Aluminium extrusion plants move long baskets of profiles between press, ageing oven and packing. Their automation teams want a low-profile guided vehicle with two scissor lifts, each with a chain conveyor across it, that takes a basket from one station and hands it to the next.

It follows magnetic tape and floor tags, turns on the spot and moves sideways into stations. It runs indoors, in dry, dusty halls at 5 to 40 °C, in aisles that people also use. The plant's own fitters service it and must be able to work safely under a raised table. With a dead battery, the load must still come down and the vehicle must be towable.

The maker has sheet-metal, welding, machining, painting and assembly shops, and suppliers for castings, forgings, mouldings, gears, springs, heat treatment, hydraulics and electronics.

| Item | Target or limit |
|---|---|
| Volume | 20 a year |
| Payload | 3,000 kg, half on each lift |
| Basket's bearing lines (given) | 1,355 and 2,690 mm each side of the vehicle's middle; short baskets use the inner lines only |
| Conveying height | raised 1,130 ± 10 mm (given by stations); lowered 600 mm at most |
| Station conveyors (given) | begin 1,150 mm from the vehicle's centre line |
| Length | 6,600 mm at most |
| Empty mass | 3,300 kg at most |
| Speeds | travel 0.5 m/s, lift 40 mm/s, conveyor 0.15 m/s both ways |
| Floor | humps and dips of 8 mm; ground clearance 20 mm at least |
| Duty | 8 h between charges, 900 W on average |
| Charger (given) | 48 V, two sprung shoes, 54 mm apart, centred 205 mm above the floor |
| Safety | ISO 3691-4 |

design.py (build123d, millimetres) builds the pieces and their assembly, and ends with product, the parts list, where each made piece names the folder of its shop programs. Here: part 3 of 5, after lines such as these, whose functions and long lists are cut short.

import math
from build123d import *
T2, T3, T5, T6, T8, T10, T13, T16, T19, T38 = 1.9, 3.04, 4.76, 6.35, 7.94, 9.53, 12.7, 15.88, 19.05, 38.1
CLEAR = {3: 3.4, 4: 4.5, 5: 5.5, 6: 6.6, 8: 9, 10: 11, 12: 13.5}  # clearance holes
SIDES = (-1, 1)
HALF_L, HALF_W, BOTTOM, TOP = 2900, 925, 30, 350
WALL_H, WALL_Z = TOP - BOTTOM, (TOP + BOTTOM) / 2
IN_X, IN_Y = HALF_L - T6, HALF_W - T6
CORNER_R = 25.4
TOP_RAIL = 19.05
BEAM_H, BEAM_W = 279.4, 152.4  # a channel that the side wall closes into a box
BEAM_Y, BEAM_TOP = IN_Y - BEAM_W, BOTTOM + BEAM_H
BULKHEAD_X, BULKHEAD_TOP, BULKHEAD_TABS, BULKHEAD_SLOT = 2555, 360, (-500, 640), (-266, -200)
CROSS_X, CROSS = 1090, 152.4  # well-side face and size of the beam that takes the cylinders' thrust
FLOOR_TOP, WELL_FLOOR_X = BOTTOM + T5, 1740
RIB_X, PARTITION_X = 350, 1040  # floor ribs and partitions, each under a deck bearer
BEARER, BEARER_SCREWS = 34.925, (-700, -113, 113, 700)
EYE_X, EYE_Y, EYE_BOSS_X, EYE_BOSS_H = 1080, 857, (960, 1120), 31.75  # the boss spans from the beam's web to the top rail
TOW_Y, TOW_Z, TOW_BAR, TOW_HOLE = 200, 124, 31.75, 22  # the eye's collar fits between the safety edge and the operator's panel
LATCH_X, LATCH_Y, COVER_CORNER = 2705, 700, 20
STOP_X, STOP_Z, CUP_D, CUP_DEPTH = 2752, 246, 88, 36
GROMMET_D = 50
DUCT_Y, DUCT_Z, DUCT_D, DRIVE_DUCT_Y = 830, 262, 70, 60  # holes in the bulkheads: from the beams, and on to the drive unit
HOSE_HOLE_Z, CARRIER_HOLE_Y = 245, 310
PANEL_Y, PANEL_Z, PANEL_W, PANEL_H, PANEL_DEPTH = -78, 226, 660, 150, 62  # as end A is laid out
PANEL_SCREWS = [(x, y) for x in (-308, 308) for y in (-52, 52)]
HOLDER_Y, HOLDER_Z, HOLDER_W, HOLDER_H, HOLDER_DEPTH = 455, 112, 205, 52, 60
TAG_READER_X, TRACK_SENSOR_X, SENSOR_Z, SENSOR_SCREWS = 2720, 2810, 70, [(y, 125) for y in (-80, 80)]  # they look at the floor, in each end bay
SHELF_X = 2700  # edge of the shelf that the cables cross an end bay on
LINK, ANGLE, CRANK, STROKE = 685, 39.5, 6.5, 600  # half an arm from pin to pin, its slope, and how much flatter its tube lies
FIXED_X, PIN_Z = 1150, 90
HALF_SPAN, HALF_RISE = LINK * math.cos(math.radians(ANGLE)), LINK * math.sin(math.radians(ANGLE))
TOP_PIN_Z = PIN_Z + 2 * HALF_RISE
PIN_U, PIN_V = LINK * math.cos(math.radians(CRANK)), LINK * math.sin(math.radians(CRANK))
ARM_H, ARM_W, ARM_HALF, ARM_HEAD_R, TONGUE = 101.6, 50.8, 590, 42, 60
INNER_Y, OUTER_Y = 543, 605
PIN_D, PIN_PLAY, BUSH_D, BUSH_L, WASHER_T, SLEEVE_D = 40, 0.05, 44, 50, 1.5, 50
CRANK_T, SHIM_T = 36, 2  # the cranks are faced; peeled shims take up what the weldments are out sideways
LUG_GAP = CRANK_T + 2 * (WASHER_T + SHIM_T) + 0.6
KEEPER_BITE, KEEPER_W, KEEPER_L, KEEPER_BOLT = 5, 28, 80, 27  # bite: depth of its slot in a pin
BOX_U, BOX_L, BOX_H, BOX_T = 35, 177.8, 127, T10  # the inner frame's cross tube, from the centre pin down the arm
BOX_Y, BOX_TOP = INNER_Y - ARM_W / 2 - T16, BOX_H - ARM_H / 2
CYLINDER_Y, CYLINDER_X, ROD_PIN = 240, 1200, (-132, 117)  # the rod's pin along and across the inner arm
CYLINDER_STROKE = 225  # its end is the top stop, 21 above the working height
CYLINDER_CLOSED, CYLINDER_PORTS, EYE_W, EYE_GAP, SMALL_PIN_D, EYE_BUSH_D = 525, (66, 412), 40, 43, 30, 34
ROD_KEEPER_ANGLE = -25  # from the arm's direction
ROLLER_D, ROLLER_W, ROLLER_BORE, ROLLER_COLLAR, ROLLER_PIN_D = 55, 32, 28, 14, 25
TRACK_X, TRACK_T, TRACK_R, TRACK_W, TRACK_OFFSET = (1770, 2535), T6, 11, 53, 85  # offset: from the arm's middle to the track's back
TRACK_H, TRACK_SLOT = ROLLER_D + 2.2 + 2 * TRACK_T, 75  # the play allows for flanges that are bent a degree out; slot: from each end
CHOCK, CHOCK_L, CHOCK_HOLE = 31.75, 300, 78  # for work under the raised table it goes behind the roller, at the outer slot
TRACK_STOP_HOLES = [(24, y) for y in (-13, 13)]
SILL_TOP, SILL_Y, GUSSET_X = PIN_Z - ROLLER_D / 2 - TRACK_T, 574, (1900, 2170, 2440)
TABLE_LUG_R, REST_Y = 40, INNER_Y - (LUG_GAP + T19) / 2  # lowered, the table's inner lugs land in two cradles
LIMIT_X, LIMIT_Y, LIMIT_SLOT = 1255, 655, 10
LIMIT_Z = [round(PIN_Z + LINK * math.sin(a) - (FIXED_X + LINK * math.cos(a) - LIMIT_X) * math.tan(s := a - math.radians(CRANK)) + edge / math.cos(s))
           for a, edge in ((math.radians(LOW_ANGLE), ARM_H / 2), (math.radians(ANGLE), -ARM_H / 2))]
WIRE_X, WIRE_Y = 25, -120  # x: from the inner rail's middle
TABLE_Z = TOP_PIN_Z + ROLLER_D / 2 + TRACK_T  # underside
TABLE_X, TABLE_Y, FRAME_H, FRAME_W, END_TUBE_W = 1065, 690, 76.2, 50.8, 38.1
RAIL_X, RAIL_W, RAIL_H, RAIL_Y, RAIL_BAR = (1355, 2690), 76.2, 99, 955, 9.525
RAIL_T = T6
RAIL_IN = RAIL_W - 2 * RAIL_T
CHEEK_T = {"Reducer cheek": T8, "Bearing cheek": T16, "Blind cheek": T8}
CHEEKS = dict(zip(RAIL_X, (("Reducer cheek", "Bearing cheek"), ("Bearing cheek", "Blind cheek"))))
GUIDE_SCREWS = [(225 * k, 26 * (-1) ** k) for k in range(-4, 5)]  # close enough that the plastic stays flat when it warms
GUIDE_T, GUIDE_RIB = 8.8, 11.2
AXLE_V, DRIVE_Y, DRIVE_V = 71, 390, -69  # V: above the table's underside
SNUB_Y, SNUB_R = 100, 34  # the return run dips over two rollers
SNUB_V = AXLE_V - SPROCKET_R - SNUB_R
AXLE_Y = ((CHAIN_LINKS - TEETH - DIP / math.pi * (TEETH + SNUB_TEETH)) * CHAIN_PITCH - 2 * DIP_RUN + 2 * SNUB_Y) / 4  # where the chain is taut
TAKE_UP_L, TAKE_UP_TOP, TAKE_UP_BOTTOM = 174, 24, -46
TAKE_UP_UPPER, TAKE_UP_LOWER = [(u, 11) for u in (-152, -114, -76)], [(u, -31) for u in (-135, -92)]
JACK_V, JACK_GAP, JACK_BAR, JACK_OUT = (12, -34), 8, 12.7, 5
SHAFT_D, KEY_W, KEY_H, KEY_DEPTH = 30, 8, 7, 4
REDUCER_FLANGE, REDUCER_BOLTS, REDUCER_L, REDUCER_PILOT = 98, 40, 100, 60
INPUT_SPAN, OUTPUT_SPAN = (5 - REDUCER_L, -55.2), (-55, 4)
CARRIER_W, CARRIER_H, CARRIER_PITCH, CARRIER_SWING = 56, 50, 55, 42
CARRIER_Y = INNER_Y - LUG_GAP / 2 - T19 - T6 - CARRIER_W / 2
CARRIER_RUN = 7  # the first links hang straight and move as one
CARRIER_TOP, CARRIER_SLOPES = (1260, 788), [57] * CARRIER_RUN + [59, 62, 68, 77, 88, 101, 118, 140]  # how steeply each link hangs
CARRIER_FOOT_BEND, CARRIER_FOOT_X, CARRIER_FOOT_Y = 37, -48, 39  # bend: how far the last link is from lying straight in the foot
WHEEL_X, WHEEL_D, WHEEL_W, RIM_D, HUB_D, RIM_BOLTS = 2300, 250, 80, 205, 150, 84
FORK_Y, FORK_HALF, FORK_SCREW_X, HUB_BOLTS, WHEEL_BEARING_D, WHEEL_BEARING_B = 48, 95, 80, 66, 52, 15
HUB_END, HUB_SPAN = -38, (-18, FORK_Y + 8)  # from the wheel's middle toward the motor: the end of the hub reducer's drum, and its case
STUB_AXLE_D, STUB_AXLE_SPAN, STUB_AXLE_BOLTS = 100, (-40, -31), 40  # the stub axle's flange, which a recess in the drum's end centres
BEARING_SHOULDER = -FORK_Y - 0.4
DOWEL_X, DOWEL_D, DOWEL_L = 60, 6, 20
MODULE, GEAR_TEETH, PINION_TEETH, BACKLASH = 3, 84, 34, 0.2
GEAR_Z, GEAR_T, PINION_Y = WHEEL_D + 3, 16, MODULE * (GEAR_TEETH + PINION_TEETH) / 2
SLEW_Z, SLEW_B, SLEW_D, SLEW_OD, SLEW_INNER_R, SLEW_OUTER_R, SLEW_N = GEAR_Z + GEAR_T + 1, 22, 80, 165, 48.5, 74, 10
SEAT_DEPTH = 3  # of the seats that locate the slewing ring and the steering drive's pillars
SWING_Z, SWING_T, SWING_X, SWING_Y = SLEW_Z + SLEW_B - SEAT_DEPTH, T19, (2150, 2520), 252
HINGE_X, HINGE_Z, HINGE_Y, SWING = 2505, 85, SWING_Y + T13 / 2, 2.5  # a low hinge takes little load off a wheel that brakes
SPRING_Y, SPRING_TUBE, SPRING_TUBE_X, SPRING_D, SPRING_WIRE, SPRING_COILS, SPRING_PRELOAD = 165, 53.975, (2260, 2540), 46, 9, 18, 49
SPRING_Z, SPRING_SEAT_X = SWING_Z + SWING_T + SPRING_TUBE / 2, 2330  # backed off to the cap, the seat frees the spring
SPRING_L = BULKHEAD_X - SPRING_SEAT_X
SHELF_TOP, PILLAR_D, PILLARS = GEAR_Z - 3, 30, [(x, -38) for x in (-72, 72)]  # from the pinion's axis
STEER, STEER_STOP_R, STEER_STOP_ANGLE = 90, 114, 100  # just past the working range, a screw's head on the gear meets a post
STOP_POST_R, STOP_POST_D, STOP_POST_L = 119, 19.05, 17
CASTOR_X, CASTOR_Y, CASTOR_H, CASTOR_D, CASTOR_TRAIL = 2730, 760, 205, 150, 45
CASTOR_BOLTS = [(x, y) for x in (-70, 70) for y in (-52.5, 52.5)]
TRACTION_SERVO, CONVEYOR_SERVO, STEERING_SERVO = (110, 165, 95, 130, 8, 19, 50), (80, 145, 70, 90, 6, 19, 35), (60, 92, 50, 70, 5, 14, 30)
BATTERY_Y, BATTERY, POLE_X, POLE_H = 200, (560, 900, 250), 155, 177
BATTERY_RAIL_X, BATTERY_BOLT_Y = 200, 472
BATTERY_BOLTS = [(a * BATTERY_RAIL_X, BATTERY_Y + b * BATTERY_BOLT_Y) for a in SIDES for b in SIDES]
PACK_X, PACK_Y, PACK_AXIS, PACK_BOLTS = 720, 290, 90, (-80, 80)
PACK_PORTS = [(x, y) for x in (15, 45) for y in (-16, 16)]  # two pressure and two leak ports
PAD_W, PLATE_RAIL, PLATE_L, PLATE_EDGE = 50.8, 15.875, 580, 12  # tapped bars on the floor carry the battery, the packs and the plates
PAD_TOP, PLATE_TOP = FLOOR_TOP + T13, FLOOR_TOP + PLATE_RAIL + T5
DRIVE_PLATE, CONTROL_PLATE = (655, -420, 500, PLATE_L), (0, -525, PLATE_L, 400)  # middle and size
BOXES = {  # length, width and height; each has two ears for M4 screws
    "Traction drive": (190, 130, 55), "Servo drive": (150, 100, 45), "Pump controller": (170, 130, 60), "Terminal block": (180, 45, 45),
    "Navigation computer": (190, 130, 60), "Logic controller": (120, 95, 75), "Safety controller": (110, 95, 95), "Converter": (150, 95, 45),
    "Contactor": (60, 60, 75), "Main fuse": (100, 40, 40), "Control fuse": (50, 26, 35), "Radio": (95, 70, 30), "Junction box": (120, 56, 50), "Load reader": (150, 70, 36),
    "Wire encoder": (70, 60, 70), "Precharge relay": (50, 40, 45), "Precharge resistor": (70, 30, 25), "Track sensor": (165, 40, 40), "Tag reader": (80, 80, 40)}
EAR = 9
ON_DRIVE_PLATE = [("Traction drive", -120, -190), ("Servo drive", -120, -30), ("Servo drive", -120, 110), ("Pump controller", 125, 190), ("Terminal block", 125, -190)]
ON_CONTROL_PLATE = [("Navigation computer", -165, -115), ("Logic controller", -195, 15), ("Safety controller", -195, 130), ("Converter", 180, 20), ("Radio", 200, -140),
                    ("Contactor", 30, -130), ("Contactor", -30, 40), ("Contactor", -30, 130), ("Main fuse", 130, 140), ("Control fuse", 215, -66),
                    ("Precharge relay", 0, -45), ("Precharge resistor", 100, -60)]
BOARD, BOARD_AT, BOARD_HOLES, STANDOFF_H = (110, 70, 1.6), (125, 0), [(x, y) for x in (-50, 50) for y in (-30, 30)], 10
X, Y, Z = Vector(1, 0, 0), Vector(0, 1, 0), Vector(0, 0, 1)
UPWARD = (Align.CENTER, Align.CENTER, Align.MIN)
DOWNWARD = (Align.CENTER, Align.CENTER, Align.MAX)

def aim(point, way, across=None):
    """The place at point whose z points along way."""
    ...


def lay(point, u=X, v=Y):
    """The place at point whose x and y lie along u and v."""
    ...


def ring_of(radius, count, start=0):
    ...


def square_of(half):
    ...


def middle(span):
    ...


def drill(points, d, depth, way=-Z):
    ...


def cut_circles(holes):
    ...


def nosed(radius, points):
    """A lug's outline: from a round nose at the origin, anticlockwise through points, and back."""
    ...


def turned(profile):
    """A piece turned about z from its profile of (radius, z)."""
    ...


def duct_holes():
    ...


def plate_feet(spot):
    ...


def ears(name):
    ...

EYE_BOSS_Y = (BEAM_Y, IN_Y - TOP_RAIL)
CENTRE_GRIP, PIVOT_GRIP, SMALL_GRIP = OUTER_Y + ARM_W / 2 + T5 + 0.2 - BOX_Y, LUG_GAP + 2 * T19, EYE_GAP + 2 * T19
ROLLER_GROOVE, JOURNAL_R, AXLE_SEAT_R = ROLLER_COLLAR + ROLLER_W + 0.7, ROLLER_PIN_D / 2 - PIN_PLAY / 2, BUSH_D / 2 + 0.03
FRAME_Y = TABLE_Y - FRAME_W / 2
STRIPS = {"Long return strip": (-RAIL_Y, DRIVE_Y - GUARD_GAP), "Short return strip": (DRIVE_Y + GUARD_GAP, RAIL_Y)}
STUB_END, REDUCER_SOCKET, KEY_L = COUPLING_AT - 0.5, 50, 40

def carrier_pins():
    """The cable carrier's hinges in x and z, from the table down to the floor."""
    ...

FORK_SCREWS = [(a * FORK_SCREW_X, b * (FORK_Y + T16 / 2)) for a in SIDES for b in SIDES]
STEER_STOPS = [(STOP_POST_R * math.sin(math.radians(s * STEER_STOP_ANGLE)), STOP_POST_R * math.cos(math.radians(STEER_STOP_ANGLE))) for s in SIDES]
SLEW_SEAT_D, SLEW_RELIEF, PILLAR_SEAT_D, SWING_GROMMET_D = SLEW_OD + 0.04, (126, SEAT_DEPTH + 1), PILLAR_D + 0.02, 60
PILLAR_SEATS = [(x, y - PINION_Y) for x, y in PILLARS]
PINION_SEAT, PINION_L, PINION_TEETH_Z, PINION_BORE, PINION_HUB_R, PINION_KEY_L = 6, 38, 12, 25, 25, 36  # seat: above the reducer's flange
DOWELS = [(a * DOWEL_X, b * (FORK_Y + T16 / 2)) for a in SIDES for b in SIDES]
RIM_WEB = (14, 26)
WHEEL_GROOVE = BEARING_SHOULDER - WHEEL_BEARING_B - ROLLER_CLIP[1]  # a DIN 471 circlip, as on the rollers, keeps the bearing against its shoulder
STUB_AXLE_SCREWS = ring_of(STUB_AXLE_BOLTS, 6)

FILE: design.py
def reducer_case(size):
    """The output flange lies on z = 0, the motor's face at z = -REDUCER_L."""
    side, _, pilot, circle, screw, *_ = size
    with BuildPart() as part:
        with BuildSketch():
            RectangleRounded(REDUCER_FLANGE, REDUCER_FLANGE, 6)
            cut_circles([(x, y, CLEAR[8]) for x, y in square_of(REDUCER_BOLTS)])
        extrude(amount=-10)
        Cylinder(40, REDUCER_L, align=DOWNWARD)
        Cylinder(REDUCER_PILOT / 2 - 0.02, 4, align=UPWARD)
        with BuildSketch(Plane.XY.offset(-REDUCER_L)):
            RectangleRounded(side, side, 5)
        extrude(amount=18)
        drill([(0, 0, 4)], 44.1, REDUCER_L + 4)
        drill([(0, 0, middle(span) + 6.05) for span in (INPUT_SPAN, OUTPUT_SPAN)], 60.2, 12.1)
        drill([(0, 0, -REDUCER_L)], pilot, 4, Z)
        drill([(x, y, -REDUCER_L) for x, y in ring_of(circle / 2, 4, 45)], screw, 14, Z)
    return part.part


def keyed_socket(face, way, size):
    """The seat of a motor's shaft and key, in from the motor's flange at z = face."""
    drill([(0, 0, face)], size[5] + 0.02, size[6] + 1, way)
    with Locations(aim((0, 0, face), way)):
        Box(size[5] / 2 + 2.3, 5.02, size[6], align=(Align.MIN, Align.CENTER, Align.MIN), mode=Mode.SUBTRACT)


def collared(start, end):
    z = (start + end) / 2
    return [(22, start), (22, z - 6), (30, z - 6), (30, z + 6), (22, z + 6), (22, end)]


def reducer_input(size):
    with BuildPart() as part:
        add(turned([(0, INPUT_SPAN[0]), *collared(*INPUT_SPAN), (0, INPUT_SPAN[1])]))
        keyed_socket(-REDUCER_L, Z, size)
    return part.part


def make_conveyor_reducer():
    return reducer_case(CONVEYOR_SERVO)


def make_conveyor_reducer_input():
    return reducer_input(CONVEYOR_SERVO)


def make_conveyor_reducer_output():
    with BuildPart() as part:
        add(turned([(0, OUTPUT_SPAN[0]), *collared(*OUTPUT_SPAN), (SHAFT_D / 2 + 0.01, 4), (SHAFT_D / 2 + 0.01, -REDUCER_SOCKET), (0, -REDUCER_SOCKET)]))
        with Locations((0, 0, 4)):
            Box(SHAFT_D / 2 + 3.3, KEY_W + 0.02, REDUCER_SOCKET + 4, align=(Align.MIN, Align.CENTER, Align.MAX), mode=Mode.SUBTRACT)
    return part.part


def make_steering_reducer():
    return reducer_case(STEERING_SERVO)


def make_steering_reducer_input():
    return reducer_input(STEERING_SERVO)


def make_steering_reducer_output():
    end, r = PINION_SEAT + PINION_L - 0.5, PINION_BORE / 2 - 0.01
    with BuildPart() as part:
        add(turned([(0, OUTPUT_SPAN[0]), *collared(*OUTPUT_SPAN), (17.5, 4), (17.5, PINION_SEAT), (r, PINION_SEAT), (r, end - 0.5), (r - 0.5, end), (0, end)]))
        with BuildSketch(Plane.YZ.offset(PINION_BORE / 2 - KEY_DEPTH)):
            with Locations((0, PINION_SEAT + PINION_L / 2 - 0.5)):
                SlotOverall(PINION_KEY_L, KEY_W, rotation=90)
        extrude(amount=5, mode=Mode.SUBTRACT)
        drill([(0, 0, end)], 8, 18)
    return part.part


# The hub reducer's z runs from the wheel's middle toward the motor.
def make_hub_reducer():
    with BuildPart() as part:
        add(turned([(22.05, HUB_SPAN[0]), (59, HUB_SPAN[0]), (59, 39), (75, 39), (75, FORK_Y), (47.48, FORK_Y), (47.48, HUB_SPAN[1]), (22.05, HUB_SPAN[1])]))
        drill([(x, y, FORK_Y) for x, y in ring_of(HUB_BOLTS, 4)], 8, 9.5)
        drill([(0, 0, middle(HUB_SPAN) + 6.05)], 60.2, 12.1)
    return part.part


def make_hub_reducer_input():
    with BuildPart() as part:
        add(turned([(0, HUB_SPAN[0]), *collared(*HUB_SPAN), (0, HUB_SPAN[1])]))
        keyed_socket(FORK_Y + T16, -Z, TRACTION_SERVO)
    return part.part


def make_hub_reducer_output():
    r, floor, inside = STUB_AXLE_D / 2, STUB_AXLE_SPAN[1], HUB_SPAN[0] - 1
    with BuildPart() as part:
        add(turned([(0, floor), (r, floor), (r, HUB_END + 0.5), (r + 0.5, HUB_END), (HUB_D / 2 - 2, HUB_END), (HUB_D / 2, HUB_END + 2), (HUB_D / 2, RIM_WEB[1]),
                    (92.5, RIM_WEB[1]), (92.5, 38), (59.05, 38), (59.05, inside), (0, inside)]))
        drill([(x, y, 38) for x, y in ring_of(RIM_BOLTS, 8)], 8, 12)
        drill([(x, y, floor) for x, y in STUB_AXLE_SCREWS], 6, 9, Z)
    return part.part


def make_tyre():
    with BuildPart() as part:
        Cylinder(WHEEL_D / 2, WHEEL_W)
        chamfer(part.edges().filter_by(GeomType.CIRCLE), 4)
        Cylinder(RIM_D / 2 + 0.03, WHEEL_W, mode=Mode.SUBTRACT)  # the bonding coat
    return part.part


# The castor's origin is on the floor, under its swivel.
def make_castor_plate():
    with BuildPart() as part:
        with BuildSketch(Plane.XY.offset(CASTOR_H)):
            RectangleRounded(175, 140, 12)
            cut_circles([(x, y, 14) for x, y in CASTOR_BOLTS])
        extrude(amount=-14)
        with Locations((0, 0, CASTOR_H)):
            Cylinder(40, 26, align=DOWNWARD)
    return part.part


def make_castor_fork():
    axle, top, crown = CASTOR_D / 2, CASTOR_H - 15, CASTOR_D + 18
    with BuildPart() as part:
        with BuildSketch(Plane.XZ):
            with Locations((CASTOR_TRAIL, axle)):
                add(nosed(26, [(12, crown - axle), (-CASTOR_TRAIL - 50, crown - axle)]))
        extrude(amount=86, both=True)
        with Locations((0, 0, crown - 12)):
            Box(400, 155, 400, align=DOWNWARD, mode=Mode.SUBTRACT)
        with Locations((0, 0, top)):
            Cylinder(56, top - crown + 2, align=DOWNWARD)
        drill([(0, 0, top)], 80.1, 11.1)
        with Locations(aim((CASTOR_TRAIL, 0, axle), Y)):
            Cylinder(12.5, 180)
    return part.part


def make_castor_wheel():
    """Twin treads on one hub, about z."""
    half = [(12.55, 77), (30, 77), (30, 70), (60, 70), (60, 74), (CASTOR_D / 2 - 3, 74), (CASTOR_D / 2, 71), (CASTOR_D / 2, 7), (CASTOR_D / 2 - 3, 4), (30, 4)]
    return turned(half + [(r, -z) for r, z in half[::-1]])


def make_battery():
    with BuildPart() as part:
        Box(*BATTERY, align=UPWARD)
        fillet(part.edges().filter_by(Axis.Z), 8)
        Box(BATTERY[0] - 80, BATTERY[1] + 84, 5, align=UPWARD)
        drill([(x, y - BATTERY_Y, 5) for x, y in BATTERY_BOLTS], CLEAR[10], 5)
        with Locations(*[aim((x, -BATTERY[1] / 2, POLE_H), -Y) for x in (-POLE_X, 0, POLE_X)]):
            Cylinder(14, 18, align=UPWARD)  # minus, data, plus
    return part.part


def make_power_pack():
    """Tank, manifold and motor in a row along y. Its origin is on its foot, under the manifold."""
    with BuildPart() as part:
        with Locations(aim((0, 35, PACK_AXIS), Y)):
            Cylinder(88, 320, align=UPWARD)
        chamfer(part.edges().filter_by(GeomType.CIRCLE), 12)
        with Locations(aim((0, -35, PACK_AXIS), -Y)):
            Cylinder(60, 215, align=UPWARD)
        Box(200, 60, 8, align=UPWARD)
        Box(125, 70, PACK_AXIS + 40, align=UPWARD)
        drill([(x, 0, 8) for x in PACK_BOLTS], CLEAR[10], 8)
        with Locations((-30, 0, PACK_AXIS + 40)):
            Cylinder(19, 50, align=UPWARD)  # lowering valve's coil
        with Locations(*[(x, y, PACK_AXIS + 40) for x, y in PACK_PORTS]):
            Cylinder(11, 10, align=UPWARD)  # G 3/8
        with Locations((0, 280, PACK_AXIS)):
            Cylinder(20, 118, align=UPWARD)  # filler
        with Locations((0, -200, PACK_AXIS + 50)):
            Box(60, 45, 35, align=UPWARD)  # terminals
    return part.part


def make_box(name):
    """A boxed unit that stands on z = 0, with an ear at each end and its sockets on top."""
    long, wide, high = BOXES[name]
    with BuildPart() as part:
        Box(long, wide, high - 6, align=UPWARD)
        fillet(part.edges().filter_by(Axis.Z), 4)
        Box(long + 4 * EAR - 4, min(wide - 10, 50), 3, align=UPWARD)
        drill([(x, 0, 3) for x in ears(name)], CLEAR[4], 3)
        with Locations(*[(s * long / 4, 0, 0) for s in SIDES]):
            Box(long / 3, min(wide / 2, 24), high, align=UPWARD)
    return part.part


def make_scanner():
    with BuildPart() as part:
        Box(60, 60, 50, align=UPWARD)
        fillet(part.edges().filter_by(Axis.Z), 6)
        drill([(0, s * 20, 0) for s in SIDES], 4, 8, Z)
    return part.part


def make_scanner_window():
    return turned([(0, 50), (29, 50), (29, 56), (26, 82), (23, 86), (0, 86)])


def studded(thread, long, head):
    """A fitting whose head, a profile, stands on z = 0 over a threaded neck."""
    return turned([(0, -long), (thread / 2, -long), (thread / 2, 0), *head])


def make_beacon():
    return studded(8, 7, [(23, 0), (23, 10), (21.5, 12), (20.5, 92), (18, 96), (0, 96)])


def make_antenna():
    return studded(10, 16, [(22, 0), (22, 42), (18, 50), (0, 50)])


def make_pilot_lamp():
    return studded(12, 14, [(10, 0), (10, 18), (7, 23), (0, 23)])


def make_stop_button():
    return studded(22, 13, [(14.75, 0), (14.75, 11), (11, 11), (11, 20), (20, 22), (20, 33), (15, 38), (0, 39)])


def make_reset_button():
    return studded(22, 13, [(14.75, 0), (14.75, 9), (11, 9), (11, 13), (0, 13)])


def make_key_switch():
    with BuildPart() as part:
        add(studded(22, 13, [(14.75, 0), (14.75, 16), (0, 16)]))
        Box(2.5, 24, 42, align=UPWARD)
    return part.part


def make_battery_meter():
    return turned([(0, -47), (10, -47), (10, -13), (11, -13), (11, 0), (27, 0), (27, 6), (24, 8), (0, 8)])


def make_service_socket():
    return turned([(0, -30), (10, -30), (10, -13), (11, -13), (11, 0), (15, 0), (15, 9), (13, 11), (0, 11)])


def make_lowering_knob():
    return studded(12, 24, [(9, 0), (9, 4), (4, 4), (4, 14), (15, 17), (15, 24), (10, 28), (0, 28)])


def make_isolator():
    with BuildPart() as part:
        add(studded(22, 13, [(16, 0), (16, 1), (0, 1)]))
        Box(66, 66, 10, align=UPWARD)
    return part.part


def make_isolator_handle():
    with BuildPart() as part:
        with Locations((0, 0, 10)):
            Cylinder(27, 14, align=UPWARD)
            Box(14, 62, 32, align=UPWARD)
    return part.part


def make_contact_block():
    """With its fixing ring, whose face lies on z = 0."""
    with BuildPart() as part:
        Cylinder(14.5, 14, align=UPWARD)
        with Locations((0, 0, 14)):
            Box(30, 36, 30, align=UPWARD)
        drill([(0, 0, 0)], 22, 12, Z)
    return part.part


def make_display():
    with BuildPart() as part:
        Box(146, 96, 6, align=UPWARD)
        Box(118, 76, 36, align=DOWNWARD)
        with Locations((0, 0, 6)):
            Box(104, 66, 1, align=DOWNWARD, mode=Mode.SUBTRACT)
        drill([(s * 66, 0, 6) for s in SIDES], CLEAR[4], 6)
    return part.part


def make_photocell():
    return studded(12, 26, [(9, 0), (9, 9), (7, 11), (0, 11)])


def make_limit_switch():
    return studded(12, 30, [(8.5, 0), (8.5, 4), (6, 4), (6, 18), (0, 18)])


def make_whisker_switch():
    """It lies on z = 0, and its whisker points along y."""
    with BuildPart() as part:
        Box(30, 50, 16, align=UPWARD)
        with Locations(aim((0, 0, 8), Y)):
            Cylinder(2.5, 95, align=UPWARD)
        drill([(s * 10, 0, 16) for s in SIDES], CLEAR[4], 16)
    return part.part

def grommet(t, d=GROMMET_D):
    r = d / 2
    return turned([(r - 4, -t / 2 - 2), (r + 4, -t / 2 - 2), (r + 4, -t / 2), (r, -t / 2), (r, t / 2), (r + 4, t / 2), (r + 4, t / 2 + 2), (r - 4, t / 2 + 2)])


def make_beam_grommet():
    return grommet(T6)


def make_bulkhead_grommet():
    return grommet(T13, DUCT_D)


def make_partition_grommet():
    return grommet(T5)


def make_swing_grommet():
    return grommet(SWING_T - SLEW_RELIEF[1], SWING_GROMMET_D)


# ---------------------------------------------------------------- where each copy goes, in the order of assembly

SCREWS = {"Cap": "ISO4762", "Button": "ISO7380", "Sunk": "ISO10642", "Set": "ISO4026", "Hex": "ISO4017"}
ENDS = {"A": -1, "B": 1}


class Build:
    """Collects copies, bodies, joins, joints and steps. Points are given as for end B."""

    def __init__(self):
        self.places, self.bodies, self.screw_kinds, self.end, self.body = {}, {"chassis": []}, {}, 1, "chassis"
        self.steps, self.joins, self.joints, self.loops, self.couples, self.stops, self.springs, self.drives, self.cables = ([] for _ in range(9))

    def xyz(self, v):
        x, y, z = Vector(v)
        return [self.end * x, self.end * y, z]

    def copy(self, name, place, body=None):
        self.places.setdefault(name, []).append(Rot(0, 0, 90 - 90 * self.end) * place)
        self.bodies.setdefault(body or self.body, []).append(copy := f"{name}-{len(self.places[name])}")
        return copy

    def step(self, copies, moves, **words):
        moves = [self.xyz(m) for m in (moves if isinstance(moves, list) else [moves])]
        way = {"path": moves} if len(moves) > 1 else {"from": list(Vector(moves[0]).normalized()), "travel": Vector(moves[0]).length}
        self.steps.append({"put": copies, **({} if "in_place" in words else way), **words})

    def put(self, name, places, moves=Z * 400, body=None, **joins):
        """One copy, or several that come the same way. moves lead from their place outward; joins name what they are welded, pressed or clamped to."""
        copies = [self.copy(name, place, body) for place in (places if isinstance(places, list) else [places])]
        self.step(copies, moves)
        for kind, others in joins.items():
            self.joins += [[copy, other, kind] for copy in copies for other in ([others] if isinstance(others, str) else others)]
        return copies if isinstance(places, list) else copies[0]

    def unit(self, parts, moves=Z * 400):
        """The parts of one bought unit, each a name, a place and a body."""
        self.step(copies := [self.copy(*part) for part in parts], moves)
        return copies

    def screws(self, kind, d, long, points, head=Z, body=None, then=()):
        """Screws in tapped holes go in with medium thread lock, except those of deck and covers. then: the further moves of those that have no straight way out."""
        self.screw_kinds[name := f"{kind} screw M{d}x{long}"] = (kind, d, long)
        return self.put(name, [aim(point, head) for point in points], [Vector(head) * (long + 2), *then], body)

    def aside(self):
        """What follows is built on the bench, until bring()."""
        outer, self.steps = self.steps, []
        return outer

    def bring(self, outer, name, moves=Z * 400, **words):
        outer.append({"group": name, "steps": self.steps})
        self.steps = outer
        self.step([f"@{name}"], moves, **words)

    def joint(self, name, on, at, axis, kind="hinge", moves=None, **words):
        self.joints.append({"name": name, "type": kind, "on": on, "moves": moves or name, "at": self.xyz(at), "axis": self.xyz(axis), **words})
        return moves or name

    def loop(self, a, b, at, **words):
        self.loops.append({"between": [a, b], "at": self.xyz(at), "axis": [0, 1, 0], **words})

    def motor(self, name, size, place, joint, ratio, reducer_input, reducer_output):
        """Screws a servo to its reducer; its rotor follows the joint."""
        way, rotor = Plane(place).z_dir, f"{joint} rotor"
        self.joint(rotor, self.body, place.position, way)
        case, shaft = self.unit([(f"{name} motor", place), (f"{name} rotor", place, rotor)], -way * (size[6] + 10))
        self.screws("Cap", size[4], 25 if size[4] == 8 else 20, [(place * Pos(x, y, -10)).position for x, y in ring_of(size[3] / 2, 4, 45)], -way)
        self.couples.append({"follows": rotor, "drive": joint, "ratio": ratio, "between": [reducer_input, reducer_output], "unit": True})
        return [case, shaft]

    def box(self, name, place, moves=None, long=8):
        way = Plane(place).z_dir
        copy = self.put(name, place, moves or way * 400)
        self.screws("Cap", 4, long, [(place * Pos(x, 0, 3)).position for x in ears(name)], way)
        return copy

    def cable(self, d, *route, finish="black rubber"):
        """route: corners, which are rounded to four diameters, and between them the names of the bodies that carry what follows."""
        corners, body, through = [], self.body, []
        for item in route:
            if isinstance(item, str):
                body = item
            else:
                corners.append((body, Vector(*[corners[-1][1].dot(axis) if c is None else c for c, axis in zip(item, (X, Y, Z))])))
        ways = [(q - p).normalized() for (_, p), (_, q) in zip(corners, corners[1:])]
        turns = [0] + [math.tan(math.radians(u.get_angle(v)) / 2) for u, v in zip(ways, ways[1:])] + [0]
        room = [0.98 * (q - p).length / max(s + t, 1e-6) for (_, p), (_, q), s, t in zip(corners, corners[1:], turns, turns[1:])]
        for k, (body, at) in enumerate(corners):
            if turns[k] < 0.1:
                through.append((body, at, ways[k - 1] + ways[k] if 0 < k < len(ways) else ways[min(k, len(ways) - 1)]))
            else:
                u, v, r = ways[k - 1], ways[k], min(4 * d, room[k - 1], room[k])
                through += [(body, at - u * r * turns[k], u), (body, at + (v - u).normalized() * r * (math.hypot(1, turns[k]) - 1), u + v), (body, at + v * r * turns[k], v)]
        self.cables.append({"d": d, "finish": finish, "through": [[body, self.xyz(at), self.xyz(way.normalized())] for body, at, way in through]})

    def kept_pin(self, name, head, way, grip, toward, then=(), d=PIN_D):
        """A pin that comes from way, and the keeper that locks its far end from toward."""
        self.put(name, aim(head, way, toward), way * (grip + 20))
        keeper = aim(head - way * (grip + T8 / 2) + toward * (d / 2 - KEEPER_BITE), -way, toward)
        self.put("Keeper", keeper, [toward * 10, *then])
        self.screws("Cap", 8, 16, [(keeper * Pos(KEEPER_W / 2, s * KEEPER_BOLT, T8 / 2)).position for s in SIDES], -way, then=then)

    def eye_pin(self, at, way, toward, then=()):
        """A greased pin through two lugs and the eye between them."""
        self.kept_pin("Eye pin", at + way * SMALL_GRIP / 2, way, SMALL_GRIP, toward, then, SMALL_PIN_D)
        self.put("Grease nipple", aim(at + way * (SMALL_GRIP / 2 + 4), way), way * 10)

    def track_stops(self, y, z, side):
        for x, way in zip(TRACK_X, (-X, X)):
            self.put("Track stop", lay((x, y, z), Y * side, way), Y * side * 70)
            self.screws("Button", 6, 12, [Vector(x, y + side * TRACK_T, z + v) - way * u for u, v in TRACK_STOP_HOLES], Y * side)


def weld_chassis(b):
    floor = b.put("Bay floor", Pos(0, 0, BOTTOM + T5 / 2))
    b.put("Battery rail", [lay((s * BATTERY_RAIL_X, BATTERY_Y, PAD_TOP - T13 / 2), Y, -X) for s in SIDES], weld=floor)
    b.put("Plate rail", [Pos(0, y, FLOOR_TOP + PLATE_RAIL / 2) for _, y in plate_feet(CONTROL_PLATE)[:2]], weld=floor)
    beams = {s: b.put("Side beam", lay((0, s * BEAM_Y, BOTTOM + BEAM_H / 2), X * -s, Z), Y * s * 200, weld=floor) for s in SIDES}
    both, bulkheads, bosses = list(beams.values()), {}, {s: [] for s in SIDES}
    b.put("Floor rib", [lay((s * RIB_X, 0, FLOOR_TOP + 50.8), Y, -X) for s in SIDES], weld=both + [floor])
    for e in SIDES:
        b.end = e
        well = b.put("Well floor", lay((0, 0, BOTTOM + T5 / 2), X, Y * e), weld=both)
        bench = b.aside()  # on the bench the cylinder lugs are welded on and bored in line, and then the pivot lugs
        cross = b.put("Cross beam", lay((CROSS_X - CROSS / 2, 0, BOTTOM + CROSS / 2), Y, -X))
        eyes = b.put("Cylinder lug", [lay((CYLINDER_X, s * CYLINDER_Y + k * (EYE_GAP + T19) / 2, PIN_Z), X, Z) for s in SIDES for k in SIDES], X * 100, weld=cross)
        pivots = b.put("Pivot lug", [lay((FIXED_X, s * OUTER_Y + k * (LUG_GAP + T19) / 2, PIN_Z), X, Z) for s in SIDES for k in SIDES], X * 100, weld=cross)
        b.bring(bench, f"lug beam {e}")
        bench = b.aside()  # likewise the swing lugs
        bulkheads[e] = b.put("Bulkhead", lay((BULKHEAD_X + T13 / 2, 0, 0), Y * e, Z))
        b.put("Swing lug", [lay((HINGE_X, s * HINGE_Y + k * (EYE_GAP + T19) / 2, HINGE_Z), X, Z) for s in SIDES for k in SIDES], -X * 100, weld=bulkheads[e])
        b.bring(bench, f"bulkhead {e}", X * 200)
        b.joins += [[a, c, "weld"] for a in (cross, bulkheads[e]) for c in both] + [[lug, well, "weld"] for lug in eyes + pivots]
        partition = b.put("Partition", lay((PARTITION_X, 0, (BOTTOM + CROSS + BEAM_TOP) / 2), Y, Z), weld=both + [cross])
        b.put("Rest bracket", [lay((FIXED_X, s * REST_Y, TOP_PIN_Z - STROKE), X, Z) for s in SIDES], weld=[cross, partition])
        b.put("Plate rail", [lay((x, DRIVE_PLATE[1], FLOOR_TOP + PLATE_RAIL / 2), Y, -X) for x, _ in plate_feet(DRIVE_PLATE)[::2]], weld=floor)
        b.put("Pack pad", Pos(PACK_X, PACK_Y, PAD_TOP - T13 / 2), weld=floor)
        b.put("Limit post", lay((LIMIT_X, -e * LIMIT_Y, FLOOR_TOP), X, Z), weld=well)
        for s in SIDES:
            sill = b.put("Sill", Pos((BULKHEAD_X + WELL_FLOOR_X + 10) / 2, s * (BEAM_Y + SILL_Y) / 2, SILL_TOP - T13 / 2), weld=[beams[s * e], bulkheads[e]])
            b.put("Roller track", lay((middle(TRACK_X), s * (INNER_Y + TRACK_OFFSET), SILL_TOP + TRACK_H / 2), Y * s, Z), weld=sill)
            b.put("Sill gusset", [lay((x, s * BEAM_Y, SILL_TOP), Y * -s, Z) for x in GUSSET_X], weld=[sill, beams[s * e]])
            bosses[s * e].append(b.put("Eye boss", lay((middle(EYE_BOSS_X), s * middle(EYE_BOSS_Y), BEAM_TOP + EYE_BOSS_H / 2), X, Y * s), weld=beams[s * e]))
        b.put("End bearer", lay((PARTITION_X, 0, BEAM_TOP + BEARER / 2), Y, -X), weld=[partition, *[side[-1] for side in bosses.values()]])
    b.end = 1
    b.put("Deck bearer", [lay((s * RIB_X, 0, BEAM_TOP + BEARER / 2), Y, -X) for s in SIDES], weld=both)
    sides = [b.put(name, lay((0, s * (HALF_W - T6 / 2), WALL_Z), X, Z), Y * s * 200, weld=beams[s]) for s, name in zip(SIDES, ("Charging side wall", "Side wall"))]
    walls = {}
    for e, name in zip(SIDES, ("Panel end wall", "End wall")):
        b.end, x = e, (IN_X + BULKHEAD_X + T13) / 2
        walls[e] = wall = b.put(name, Pos(0, 0, WALL_Z), X * 1000, weld=sides + both + [bulkheads[e]])
        seats = b.put("Castor seat", [Pos(x, s * CASTOR_Y, CASTOR_H + T16 / 2) for s in SIDES], weld=[wall, bulkheads[e]])
        webs = b.put("Bulkhead web", [lay((BULKHEAD_X + T13, s * HINGE_Y, BOTTOM), X, Z) for s in SIDES], weld=[wall, bulkheads[e]])
        b.put("Tow bar", Pos(x, TOW_Y, TOW_Z), weld=[wall, bulkheads[e]])
        b.put("Cable shelf", Pos((SHELF_X + BULKHEAD_X + T13) / 2, 0, CASTOR_H + T16 - T3 / 2), weld=[*seats, *webs, bulkheads[e]])
        b.put("Cover ledge", [Pos(x, s * LATCH_Y, BEAM_TOP - 9.525 / 2) for s in SIDES], weld=[wall, bulkheads[e]])
        b.put("End top rail", lay((IN_X - TOP_RAIL / 2, 0, TOP - TOP_RAIL / 2), Y, -X), weld=wall)
        for s in SIDES:
            b.put("Stop cup", aim((STOP_X, s * HALF_W, STOP_Z), Y * s), Y * s * 60, weld=wall)
            b.put("Antenna cap" if e > 0 > s else "Corner cap", lay((IN_X - CORNER_R, s * (IN_Y - CORNER_R), TOP - T6 / 2), X, Y * s), weld=wall)
    b.end = -1
    tray = b.put("Panel tray", lay((IN_X, PANEL_Y, PANEL_Z), X, Z), [-X * 60, Z * 300], weld=walls[-1])
    b.put("Panel cheek", [lay((IN_X - (PANEL_DEPTH + T3) / 2, PANEL_Y + s * (PANEL_W + T3) / 2, PANEL_Z), X, Z) for s in SIDES], [-X * 60, Z * 300], weld=[tray, walls[-1]])
    b.put("Weld nut", [aim((IN_X - PANEL_DEPTH - T3, PANEL_Y + u, PANEL_Z + v), -X) for u, v in PANEL_SCREWS], -X * 10, weld=tray)
    holder = b.put("Pendant holder", Pos(HALF_L, HOLDER_Y, HOLDER_Z + HOLDER_H / 2), X * 100, weld=walls[-1])
    b.put("Holder bottom", Pos(HALF_L, HOLDER_Y, HOLDER_Z - T2 / 2), X * 100, weld=[holder, walls[-1]])
    b.end = 1
    for s, side in zip(SIDES, sides):
        b.put("Side top rail", Pos(0, s * (IN_Y - TOP_RAIL / 2), TOP - TOP_RAIL / 2), weld=[side, *walls.values(), *bosses[s]])


def fit_castors(b, end):
    for s, side in zip(SIDES, ("left", "right")):
        at, name = Pos(CASTOR_X, s * CASTOR_Y, 0), f"castor {end} {side}"
        axle = Vector(CASTOR_X + CASTOR_TRAIL, s * CASTOR_Y, CASTOR_D / 2)
        b.joint(name, "chassis", (CASTOR_X, s * CASTOR_Y, CASTOR_H - 20), Z)
        b.joint(f"{name} wheel", name, axle, Y * b.end)
        b.unit([("Castor plate", at), ("Castor fork", at, name), ("Castor wheel", aim(axle, Y), f"{name} wheel")], -Z * 200)
        b.screws("Hex", 12, 50, [(CASTOR_X + x, s * CASTOR_Y + y, CASTOR_H + T16) for x, y in CASTOR_BOLTS], then=[Y * -s * 230])
        for k in SIDES:
            b.put("Lock nut M12", [aim((CASTOR_X + x, s * CASTOR_Y + y, CASTOR_H - 14), -Z) for x, y in CASTOR_BOLTS if x * k > 0], [-Z * 22, X * k * 65, -Z * 200])


def fit_guidance(b):
    """A track sensor follows the magnetic tape on the floor, and a reader finds the tags that mark stations and junctions"""
    bench = b.aside()
    b.put("Sensor bracket", lay((0, 0, 0), X, Z))
    for name, x in (("Tag reader", TAG_READER_X), ("Track sensor", TRACK_SENSOR_X)):
        b.box(name, aim((x, 0, SENSOR_Z), -Z, Y), -Z * 60)
    b.bring(bench, f"guidance {b.end}", -Z * 200)
    b.screws("Cap", 6, 16, [(BULKHEAD_X + T13 + T5, y, z) for y, z in SENSOR_SCREWS], X, then=[X * 150, Z * 300])


def fit_drive_unit(b, end):
    hub, pinion_at, cheek_y = Vector(WHEEL_X, 0, WHEEL_D / 2), Vector(WHEEL_X, -PINION_Y, SHELF_TOP - T16), Y * HINGE_Y
    swing = b.joint(f"suspension {end}", "chassis", (HINGE_X, 0, HINGE_Z), Y, range=[-SWING, SWING])  # the wheel follows humps and dips of 9 mm
    steering = b.joint(f"steering {end}", swing, (WHEEL_X, 0, SLEW_Z + SLEW_B / 2), Z, range=[-STEER, STEER])
    traction = b.joint(f"traction {end}", steering, hub, Y * b.end)
    pinion = b.joint(f"pinion {end}", swing, pinion_at, Z)
    outer, b.body = b.aside(), swing
    top = b.put("Swing plate", Pos(WHEEL_X, 0, SWING_Z))
    for s in SIDES:
        hinge = Vector(HINGE_X, 0, HINGE_Z) + cheek_y * s
        cheek = b.put("Swing cheek", lay(hinge, X, Z), Y * s * 100, weld=top)
        boss = b.put("Swing boss", aim(hinge, Y), Y * s * 50, weld=cheek)
        tube = b.put("Spring tube", aim((SPRING_TUBE_X[0], s * SPRING_Y, SPRING_Z), X), Z * 100, weld=top)
        b.put("Spring cap", aim((SPRING_TUBE_X[0] - T13 / 2, s * SPRING_Y, SPRING_Z), X), Z * 100, weld=tube)
    b.put("Stop post", [Pos(WHEEL_X + x, y, SWING_Z - STOP_POST_L) for x, y in STEER_STOPS], -Z * 30, weld=top)
    for s, boss in zip(SIDES, b.bodies[swing][2:9:4]):
        b.put("Eye bush", aim(Vector(HINGE_X, -EYE_W / 2, HINGE_Z) + cheek_y * s, Y), Y * s * 50, press=boss)
    b.put("Swing grommet", Pos(WHEEL_X, 0, SWING_Z + (SWING_T + SLEW_RELIEF[1]) / 2), Z * 30, snap=top)
    b.stops += [{"joint": swing, "at": a, "between": [cheek, f"Bulkhead-{1 + (b.end > 0)}"]} for a in (-SWING, SWING)]
    slew = Pos(WHEEL_X, 0, SLEW_Z)
    b.unit([("Slewing ring outer", slew), ("Slewing ring inner", slew, steering)], -Z * 250)
    b.screws("Cap", 5, 25, [(WHEEL_X + x, y, SLEW_Z + 5.4) for x, y in ring_of(SLEW_OUTER_R, SLEW_N)], -Z)
    bench, b.body = b.aside(), steering
    gear = b.put("Steering gear", Pos(WHEEL_X, 0, GEAR_Z))
    b.screws("Cap", 8, 12, [(WHEEL_X, STEER_STOP_R, GEAR_Z + GEAR_T)])
    b.bring(bench, f"steering gear {end}", -Z * 250)
    b.screws("Sunk", 5, 30, [(WHEEL_X + x, y, GEAR_Z) for x, y in ring_of(SLEW_INNER_R, SLEW_N)], -Z)

    bench, at = b.aside(), aim(hub, Y)
    _, sun, carrier = b.unit([("Hub reducer", at), ("Hub reducer input", aim(hub, Y, Z), f"{traction} rotor"), ("Hub reducer output", at, traction)])
    forks = [b.put("Motor fork", lay(hub + Y * (FORK_Y + T16 / 2), X, Z), Y * 50)]
    b.screws("Cap", 8, 25, [hub + Vector(x, FORK_Y + T16, z) for x, z in ring_of(HUB_BOLTS, 4)], Y)
    wheel = b.aside()
    rim = b.put("Wheel rim", at, body=traction)
    b.put("Tyre", at, Y * 100, traction, glue=rim)  # a wheel maker casts the tread onto the primed rim
    b.bring(wheel, f"wheel {end}", -Y * 120)
    b.screws("Cap", 8, 20, [hub + Vector(x, RIM_WEB[0], z) for x, z in ring_of(RIM_BOLTS, 8)], -Y, traction)
    press = b.aside()  # the bearing goes onto the loose stub axle, so that the press does not load the reducer's own bearings
    axle, seat = b.put("Stub axle", at, body=traction), aim(hub + Y * BEARING_SHOULDER, -Y)
    inner, _race = b.unit([("Wheel bearing inner", seat, traction), ("Wheel bearing outer", seat)], -Y * 40)
    b.joins.append([inner, axle, "press"])
    b.put("Roller circlip", aim(hub + Y * (WHEEL_GROOVE + 0.05), Y), -Y * 15, traction)
    b.bring(press, f"stub axle {end}", -Y * 40)
    b.screws("Cap", 6, 16, [(at * Pos(x, y, STUB_AXLE_SPAN[0])).position for x, y in STUB_AXLE_SCREWS], -Y, traction)
    forks.append(b.put("Bearing fork", lay(hub - Y * (FORK_Y + T16 / 2), -X, Z), -Y * 40))
    for x, y in DOWELS:
        b.put("Dowel pin", Pos(WHEEL_X + x, y, GEAR_Z - DOWEL_L / 2), Z * 15, press=forks[y < 0])
    motor = b.motor("Traction", TRACTION_SERVO, aim(hub + Y * (FORK_Y + T16), -Y, Z), traction, -70, sun, carrier)
    b.drives.append({"joint": traction, "by": motor, "rated": 300, "peak": 750, "speed": 229, "brake": True})
    b.bring(bench, f"wheel and forks {end}", -Z * 250)
    b.screws("Cap", 10, 35, [(WHEEL_X + x, y, GEAR_Z + GEAR_T) for x, y in FORK_SCREWS])

    bench, b.body, at = b.aside(), swing, aim(pinion_at, Z)
    b.put("Steering shelf", Pos(pinion_at))
    _, sun, shaft = b.unit([("Steering reducer", at), ("Steering reducer input", aim(pinion_at, Z, X), f"{pinion} rotor"), ("Steering reducer output", at, pinion)], -Z * 60)
    b.screws("Cap", 8, 25, [pinion_at + Vector(x, y, -10) for x, y in square_of(REDUCER_BOLTS)], -Z)
    b.put("Pinion key", Pos(pinion_at + Vector(PINION_BORE / 2 - KEY_DEPTH, 0, PINION_SEAT + PINION_L / 2 - 0.5)), [X * 8, Z * 50], pinion)
    wheel = b.put("Steering pinion", Pos(pinion_at + Z * PINION_SEAT), Z * 50, pinion)
    b.put("Pinion washer", Pos(pinion_at + Z * (PINION_SEAT + PINION_L)), Z * 20, pinion)
    b.screws("Cap", 8, 16, [pinion_at + Z * (PINION_SEAT + PINION_L + 2.5)], body=pinion)
    motor = b.motor("Steering", STEERING_SERVO, aim(pinion_at - Z * REDUCER_L, Z, X), pinion, 120, sun, shaft)
    b.couples.append({"follows": pinion, "drive": steering, "ratio": -GEAR_TEETH / PINION_TEETH, "between": [wheel, gear]})
    b.drives.append({"joint": steering, "by": motor, "rated": 250, "peak": 450, "speed": 30, "brake": False})
    b.put("Shelf pillar", [Pos(WHEEL_X + x, y, SHELF_TOP - SEAT_DEPTH) for x, y in PILLAR_SEATS], Z * 60)
    b.bring(bench, f"steering drive {end}", -Z * 300)
    b.screws("Cap", 12, 70, [(WHEEL_X + x, y, SHELF_TOP - T16) for x, y in PILLAR_SEATS], -Z)
    for s in SIDES:
        seat = Vector(SPRING_SEAT_X, s * SPRING_Y, SPRING_Z)
        b.put("Spring seat", aim(seat, X), X * 300)
        spring = b.put("Wheel spring", aim(seat, X), X * 300)
        b.springs.append({"copy": spring, "from": [swing, b.xyz(seat)], "to": ["chassis", b.xyz(seat + X * SPRING_L)]})
        b.put("Jam nut", aim((SPRING_TUBE_X[0] - T13, s * SPRING_Y, SPRING_Z), -X), -X * 50)
        b.screws("Hex", 12, 90, [seat - X * 98], -X)  # it is run in to load the wheel only once the unit is pinned
    unit, b.steps, b.body = b.steps, outer, "chassis"
    b.put("Spring spigot", [aim((BULKHEAD_X, s * SPRING_Y, SPRING_Z), -X) for s in SIDES], -X * 50)
    b.screws("Cap", 10, 25, [(BULKHEAD_X - 14, s * SPRING_Y, SPRING_Z) for s in SIDES], -X)
    b.steps = unit
    b.bring(outer, f"drive unit {end}", [-X * 100, Z * 400])
    for s in SIDES:
        b.eye_pin(Vector(HINGE_X, 0, HINGE_Z) + cheek_y * s, Y * s, Z, [Y * -s * 25, -Z * 200])


def fit_middle_bay(b):
    def mount(name, spot, boxes):
        b.put(name, Pos(*spot[:2], PLATE_TOP - T5 / 2))
        b.screws("Cap", 6, 16, [(x, y, PLATE_TOP) for x, y in plate_feet(spot)])
        for box, x, y in boxes:
            b.box(box, Pos(spot[0] + x, spot[1] + y, PLATE_TOP))
    b.end = 1
    for s in SIDES:
        b.put("Beam grommet", [aim((x, s * (BEAM_Y + T6 / 2), z), Y) for x, z in duct_holes()], Y * -s * 20, snap=f"Side beam-{1 + (s > 0)}")
    b.put("Battery", Pos(0, BATTERY_Y, PAD_TOP))
    b.screws("Cap", 10, 16, [(x, y, PAD_TOP + 5) for x, y in BATTERY_BOLTS])
    mount("Control plate", CONTROL_PLATE, ON_CONTROL_PLATE)
    for b.end in SIDES:
        b.put("Partition grommet", [aim((PARTITION_X, y, HOSE_HOLE_Z), X) for y in (-CARRIER_HOLE_Y, 0, CARRIER_HOLE_Y)], X * 20, snap=f"Partition-{1 + (b.end > 0)}")
        b.put("Bulkhead grommet", [aim((BULKHEAD_X + T13 / 2, s * y, DUCT_Z), X) for s in SIDES for y in (DUCT_Y, DRIVE_DUCT_Y)], X * 25, snap=f"Bulkhead-{1 + (b.end > 0)}")
        b.put("Power pack", Pos(PACK_X, PACK_Y, PAD_TOP))
        b.screws("Cap", 10, 20, [(PACK_X + x, PACK_Y, PAD_TOP + 8) for x in PACK_BOLTS])
        mount("Drive plate", DRIVE_PLATE, ON_DRIVE_PLATE)
        at = Vector(DRIVE_PLATE[0] + BOARD_AT[0], DRIVE_PLATE[1] + BOARD_AT[1], PLATE_TOP)
        b.put("Board standoff", [Pos(at + Vector(p)) for p in BOARD_HOLES])
        b.put("Lift board", Pos(at + Z * STANDOFF_H))
        b.screws("Cap", 3, 6, [at + Vector(*p, STANDOFF_H + BOARD[2]) for p in BOARD_HOLES])


def arm_ways(way):
    """Along and across an arm whose upper end points to +x (1) or -x (-1)."""
    slope = math.radians(ANGLE - CRANK)
    return Vector(way * math.cos(slope), 0, math.sin(slope)), Vector(-way * math.sin(slope), 0, math.cos(slope))


CENTRE = Vector(FIXED_X + HALF_SPAN, 0, PIN_Z + HALF_RISE)


def weld_arm(b, y, way, sleeve):
    """Returns the tube, the sleeve and the lower and upper cranks."""
    (u, v), at, out = arm_ways(way), CENTRE + Y * y, Y * math.copysign(1, y)
    tube = b.put("Arm tube", lay(at, u, v))
    sleeve = b.put(sleeve, aim(at + out * ARM_W / 2, out), out * 70, weld=tube)
    return [tube, sleeve] + [b.put("Arm crank", lay(at + (u * PIN_U + v * PIN_V) * k, u * k, v * k), u * k * 80, weld=tube) for k in SIDES]


def finish_arm(b, arm, y, way, name, track):
    """Presses in the bushes and fits the roller: below on an inner arm, above on an outer one."""
    out, rise = Y * math.copysign(1, y), Vector(HALF_SPAN, 0, way * HALF_RISE)
    if way > 0:
        b.put("Pivot bush", aim(CENTRE + Y * y - out * BUSH_L / 2, out), out * 70, press=arm[1])
    b.put("Crank bush", aim(CENTRE - rise + Y * y - out * 15, out), out * 60, press=arm[2 + (way < 0)])
    for k in SIDES:  # grease holds them on until the pin is in
        b.put("Thrust washer", aim(CENTRE - rise + Y * (y + k * (CRANK_T / 2 + 0.15)), Y * k), Y * k * 20)
        b.put("Shim", aim(CENTRE - rise + Y * (y + k * (CRANK_T / 2 + 0.15 + WASHER_T)), Y * k), Y * k * 20)
    face = CENTRE + rise + Y * y + out * CRANK_T / 2
    b.put("Roller axle", aim(face, out), out * 50, press=arm[2 + (way > 0)])
    b.joint(name, b.body, face + out * (ROLLER_COLLAR + ROLLER_W / 2), Y)
    bench = b.aside()
    roller = b.put("Roller", aim(face + out * (ROLLER_COLLAR + 0.3), out), body=name)
    b.put("Roller bush", aim(face + out * (ROLLER_COLLAR + 1.3), out), out * 40, name, press=roller)
    b.bring(bench, name, out * 50)
    b.put("Roller circlip", aim(face + out * (ROLLER_GROOVE + 0.05), out), out * 15)
    b.loop(track, name, face + out * (ROLLER_COLLAR + ROLLER_W / 2), type="slot", along=[1, 0, 0])


def cylinder_line(side):
    u, v = arm_ways(-1)
    foot, head = Vector(CYLINDER_X, side * CYLINDER_Y, PIN_Z), CENTRE - u * ROD_PIN[0] + v * ROD_PIN[1] + Y * side * CYLINDER_Y
    return foot, head, (head - foot).normalized()


def fit_scissor(b, end):
    e, (u, v), table = b.end, arm_ways(-1), f"table {end}"
    b.body = "chassis"
    for z in sorted(LIMIT_Z):
        b.put("Limit switch", aim((LIMIT_X, -e * (LIMIT_Y - T5 / 2), z), Y * e), [Y * e * 40, Z * 300])
        b.put("Sensor nut", aim((LIMIT_X, -e * (LIMIT_Y + T5 / 2), z), Y * -e), Y * -e * 35)
    b.box("Wire encoder", Pos(RAIL_X[0] + WIRE_X, e * WIRE_Y, FLOOR_TOP))
    # The lift has no guide of its own: the scissor makes this motion, and the limit switch ends it at the top
    b.joint(f"lift {end}", "chassis", (FIXED_X, 0, TOP_PIN_Z), Z, "slide", table, range=[-STROKE, 0])
    inner = b.body = b.joint(f"inner arms {end}", table, (FIXED_X, 0, TOP_PIN_Z), Y)
    outer = b.aside()
    box = b.put("Cross tube", lay(CENTRE - u * (BOX_U + BOX_L / 2) + v * (BOX_TOP - BOX_H / 2), Y, u))
    arms = {}
    for s in SIDES:
        for k in (-s, s):
            b.put("Rod lug", lay(cylinder_line(s)[1] + Y * k * (EYE_GAP + T19) / 2, -u, v), Y * s * 330, weld=box)
        cap = b.put("Cross tube end", lay(CENTRE + Y * s * (BOX_Y + T16 / 2), -u, v), Y * s * 50, weld=box)
        bench = b.aside()
        arms[s] = weld_arm(b, s * INNER_Y, -1, "Pin boss")
        b.bring(bench, f"inner arm {end} {s}", Y * s * 50)
        b.joins += [[piece, cap, "weld"] for piece in arms[s][:2]]
    for s, side in zip(SIDES, ("left", "right")):
        finish_arm(b, arms[s], s * INNER_Y, -1, f"lower roller {end} {side}", "chassis")
    b.bring(outer, f"inner frame {end}", [-X * 490, Z * 1000])
    for s, side in zip(SIDES, ("left", "right")):
        foot, out = Vector(FIXED_X, s * OUTER_Y, PIN_Z), Y * s
        arm_body = b.body = b.joint(f"outer arm {end} {side}", "chassis", foot, Y)
        bench = b.aside()
        finish_arm(b, weld_arm(b, s * OUTER_Y, 1, "Arm sleeve"), s * OUTER_Y, 1, f"upper roller {end} {side}", table)
        b.bring(bench, arm_body, Z * 1000)
        b.body = "chassis"
        b.kept_pin("Pivot pin", foot + out * PIVOT_GRIP / 2, out, PIVOT_GRIP, -X, [-out * 100])
        b.body = inner
        b.put("Thrust washer", aim(CENTRE + out * (INNER_Y + ARM_W / 2 + T5 + 0.05), out), Z * 150)
        b.kept_pin("Centre pin", CENTRE + out * (BOX_Y + CENTRE_GRIP), out, CENTRE_GRIP, u)
        b.loop(arm_body, inner, CENTRE + out * OUTER_Y)
        b.body = "chassis"
        b.track_stops(s * (INNER_Y + TRACK_OFFSET), SILL_TOP + TRACK_H / 2, s)
        slot = Vector(TRACK_X[0] + TRACK_SLOT, s * (INNER_Y + TRACK_OFFSET), SILL_TOP + TRACK_H / 2)
        b.put("Service chock", aim(slot + X * (CHOCK_L / 2 - CHOCK_HOLE) - out * (TRACK_T + CHOCK / 2), out, X), -out * 60)
        b.put("Cover latch", aim(slot, out), out * 30)
    for s, side in zip(SIDES, ("left", "right")):
        foot, head, way = cylinder_line(s)
        at, out = lay(foot, way, Y * -s), (head - foot).length - CYLINDER_CLOSED
        barrel = b.joint(f"cylinder {end} {side}", "chassis", foot, Y)
        rod = b.joint(f"rod {end} {side}", barrel, foot + way * CYLINDER_CLOSED, way, "slide", range=[-out, CYLINDER_STROKE - out])
        b.loop(rod, inner, head)
        bench = b.aside()
        cylinder = b.unit([("Cylinder barrel", at, barrel), ("Cylinder rod", at * Pos(out, 0, 0), rod)])
        for name, x in zip(("Hose burst valve", "Leak fitting"), CYLINDER_PORTS):
            b.put(name, aim(foot + way * x - Y * s * 47.5, Y * -s), Y * -s * 30, barrel)
        for eye, body, piece in zip((foot, head), (barrel, rod), cylinder):
            b.put("Eye bush", aim(eye - Y * EYE_W / 2, Y), Y * 50, body, press=piece)
        b.bring(bench, barrel, [Vector(-60, 0, 150), Z * 900])
        b.eye_pin(foot, Y * s, -X)
        b.body = inner
        b.eye_pin(head, Y * -e, (-u).rotate(Axis.Y, -ROD_KEEPER_ANGLE))
        b.body = "chassis"
    # Both cylinders of a lift push, fed by one pump; the brake is the pack's check valve
    b.drives.append({"joint": f"lift {end}", "by": cylinder, "rated": 20000, "peak": 24000, "speed": 40, "brake": True})


def weld_rail(b, x, inboard):
    """Returns its inboard and outboard side plates."""
    far, z = Y * b.end, TABLE_Z + RAIL_H
    bench = b.aside()
    top = b.put("Rail top", lay((x, 0, z + RAIL_BAR / 2), Y, -X))
    sides = [b.put(name, lay((x + s * (RAIL_W - RAIL_T) / 2, 0, z - RAIL_H / 2), far, Z), -Z * 50, weld=top) for s, name in zip(SIDES, ("Switch rail side" if inboard else "Rail side", "Rail side"))]
    if inboard:
        b.put("Rail tie", [lay((x, s * FRAME_Y, TABLE_Z + FRAME_H - RAIL_T / 2), Y, -X) for s in SIDES], -Z * 120, weld=sides)
    for name, span in STRIPS.items():
        b.put(name, lay(Vector(x, 0, TABLE_Z + RAIL_T / 2) + far * middle(span), far, X), -Z * 50, weld=sides)
    for s, side, name in zip(SIDES, sides, CHEEKS[x]):
        b.put(name, lay(Vector(x + s * (RAIL_IN + CHEEK_T[name]) / 2, 0, TABLE_Z) + far * DRIVE_Y, Y, Z), -Z * 50, weld=side)
        y = AXLE_Y - TAKE_UP_L - JACK_GAP - JACK_BAR / 2
        b.put("Jack block", [lay((x + s * (RAIL_W + JACK_BAR) / 2, k * y, TABLE_Z + AXLE_V + middle(JACK_V)), Z, X * s) for k in SIDES], X * s * 30, weld=side)
    b.bring(bench, f"rail {len(b.places['Rail top'])}")
    return sides

def fit_strand(b, end, x, name, tooth_way):
    """Guide, end sprockets and snub rollers of one rail. Returns the end sprockets' joints and copies."""
    far, table, idlers = Y * b.end, b.body, []
    b.put("Chain guide", lay((x, 0, TABLE_Z + RAIL_H + RAIL_BAR), Y, -X), Z * 50)
    b.screws("Sunk", 5, 16, [(x - across, y, TABLE_Z + RAIL_H + RAIL_BAR + GUIDE_T) for y, across in GUIDE_SCREWS])
    for k, side in zip(SIDES, ("near", "far")):
        out = far * k
        axle, snub = Vector(x, 0, TABLE_Z + AXLE_V) + out * AXLE_Y, Vector(x, 0, TABLE_Z + SNUB_V) + far * (DRIVE_Y + k * SNUB_Y)
        for s in SIDES:
            face = axle + X * s * (RAIL_W / 2 + T6)
            b.put("Take-up plate", lay(face - X * s * T6 / 2, out, Z), X * s * 20)
            b.put("Flange bolt", [aim(face + out * u + Z * v, X * s) for u, v in TAKE_UP_UPPER], X * s * 18)
            b.put("Clamp plate", lay(face + X * s * T3 / 2 + out * middle([u for u, _ in TAKE_UP_LOWER]) + Z * TAKE_UP_LOWER[0][1], out, Z), X * s * 20)
            b.screws("Cap", 8, 16, [face + X * s * T3 + out * u + Z * v for u, v in TAKE_UP_LOWER], X * s)
            b.screws("Set", 6, 25, [axle + X * s * (RAIL_W / 2 + JACK_OUT) - out * (TAKE_UP_L + 25) + Z * v for v in JACK_V], -out)
        idler = b.joint(f"sprocket {end} {name} {side}", table, axle, X * b.end)
        bench = b.aside()
        wheel = b.put("End sprocket", aim(axle, X, tooth_way(k * AXLE_Y, AXLE_V)), body=idler)
        pin = b.put("Sprocket axle", aim(axle, X), X * 90)
        for s in SIDES:
            inner, race = b.unit([("Axle bearing inner", aim(axle + X * s * 16, X * s)), ("Axle bearing outer", aim(axle + X * s * 16, X * s), idler)], X * s * 30)
            b.joins += [[inner, pin, "press"], [race, wheel, "press"]]
            b.put("Axle spacer", aim(axle + X * s * 30.05, X * s), X * s * 15)
        b.bring(bench, idler, out * 150)
        idlers.append((idler, wheel))
        roller = b.joint(f"snub {end} {name} {side}", table, snub, X * b.end)
        bench = b.aside()
        shell = b.put("Snub roller", aim(snub, X), body=roller)
        for s in SIDES:
            b.put("Snub bush", aim(snub + X * s * 0.5, X * s), X * s * 40, roller, press=shell)
        b.put("Snub pin", aim(snub, X), X * 80)
        b.bring(bench, roller, -Z * 180)
        for s, cheek in zip(SIDES, CHEEKS[x]):
            b.screws("Button", 10, 20, [axle + X * s * (RAIL_W / 2 + T6)], X * s)
            b.screws("Button", 8, 20 if CHEEK_T[cheek] == T8 else 25, [snub + X * s * (RAIL_IN / 2 + CHEEK_T[cheek])], X * s)
    return idlers


def carrier_place(b, k, slope):
    pin = carrier_pins()[k]
    return aim((pin.X, b.end * CARRIER_Y, pin.Y), -Y, X.rotate(Axis.Y, slope))


def fit_carrier(b, end):
    """Each link stands on the one below it and bends one way only; the straight run is pinned to the head on the table."""
    on, count = "chassis", len(CARRIER_SLOPES)
    foot = carrier_place(b, count, 0)
    b.put("Carrier foot", foot, [Z * 330, -X * 500])
    b.screws("Cap", 5, 10, [(foot.position.X + CARRIER_FOOT_X, foot.position.Y + s * CARRIER_FOOT_Y, FLOOR_TOP + 4) for s in SIDES], then=[Z * 350, -X * 500])
    for k in range(count, CARRIER_RUN - 1, -1):
        bent = CARRIER_SLOPES[k] - CARRIER_SLOPES[k - 1] if k < count else CARRIER_FOOT_BEND
        on = b.joint(f"carrier {end} {k}", on, carrier_place(b, k, 0).position, Y, range=[bent - CARRIER_SWING, bent], limp=True)
        name, first = ("link", k - 1) if k > CARRIER_RUN else ("run", 0)
        b.step([b.copy(f"Carrier {name}", carrier_place(b, first, CARRIER_SLOPES[first]), on)], Z, in_place="threaded")  # the links are clipped together by hand
    b.loop(f"table {end}", on, carrier_place(b, 0, 0).position)
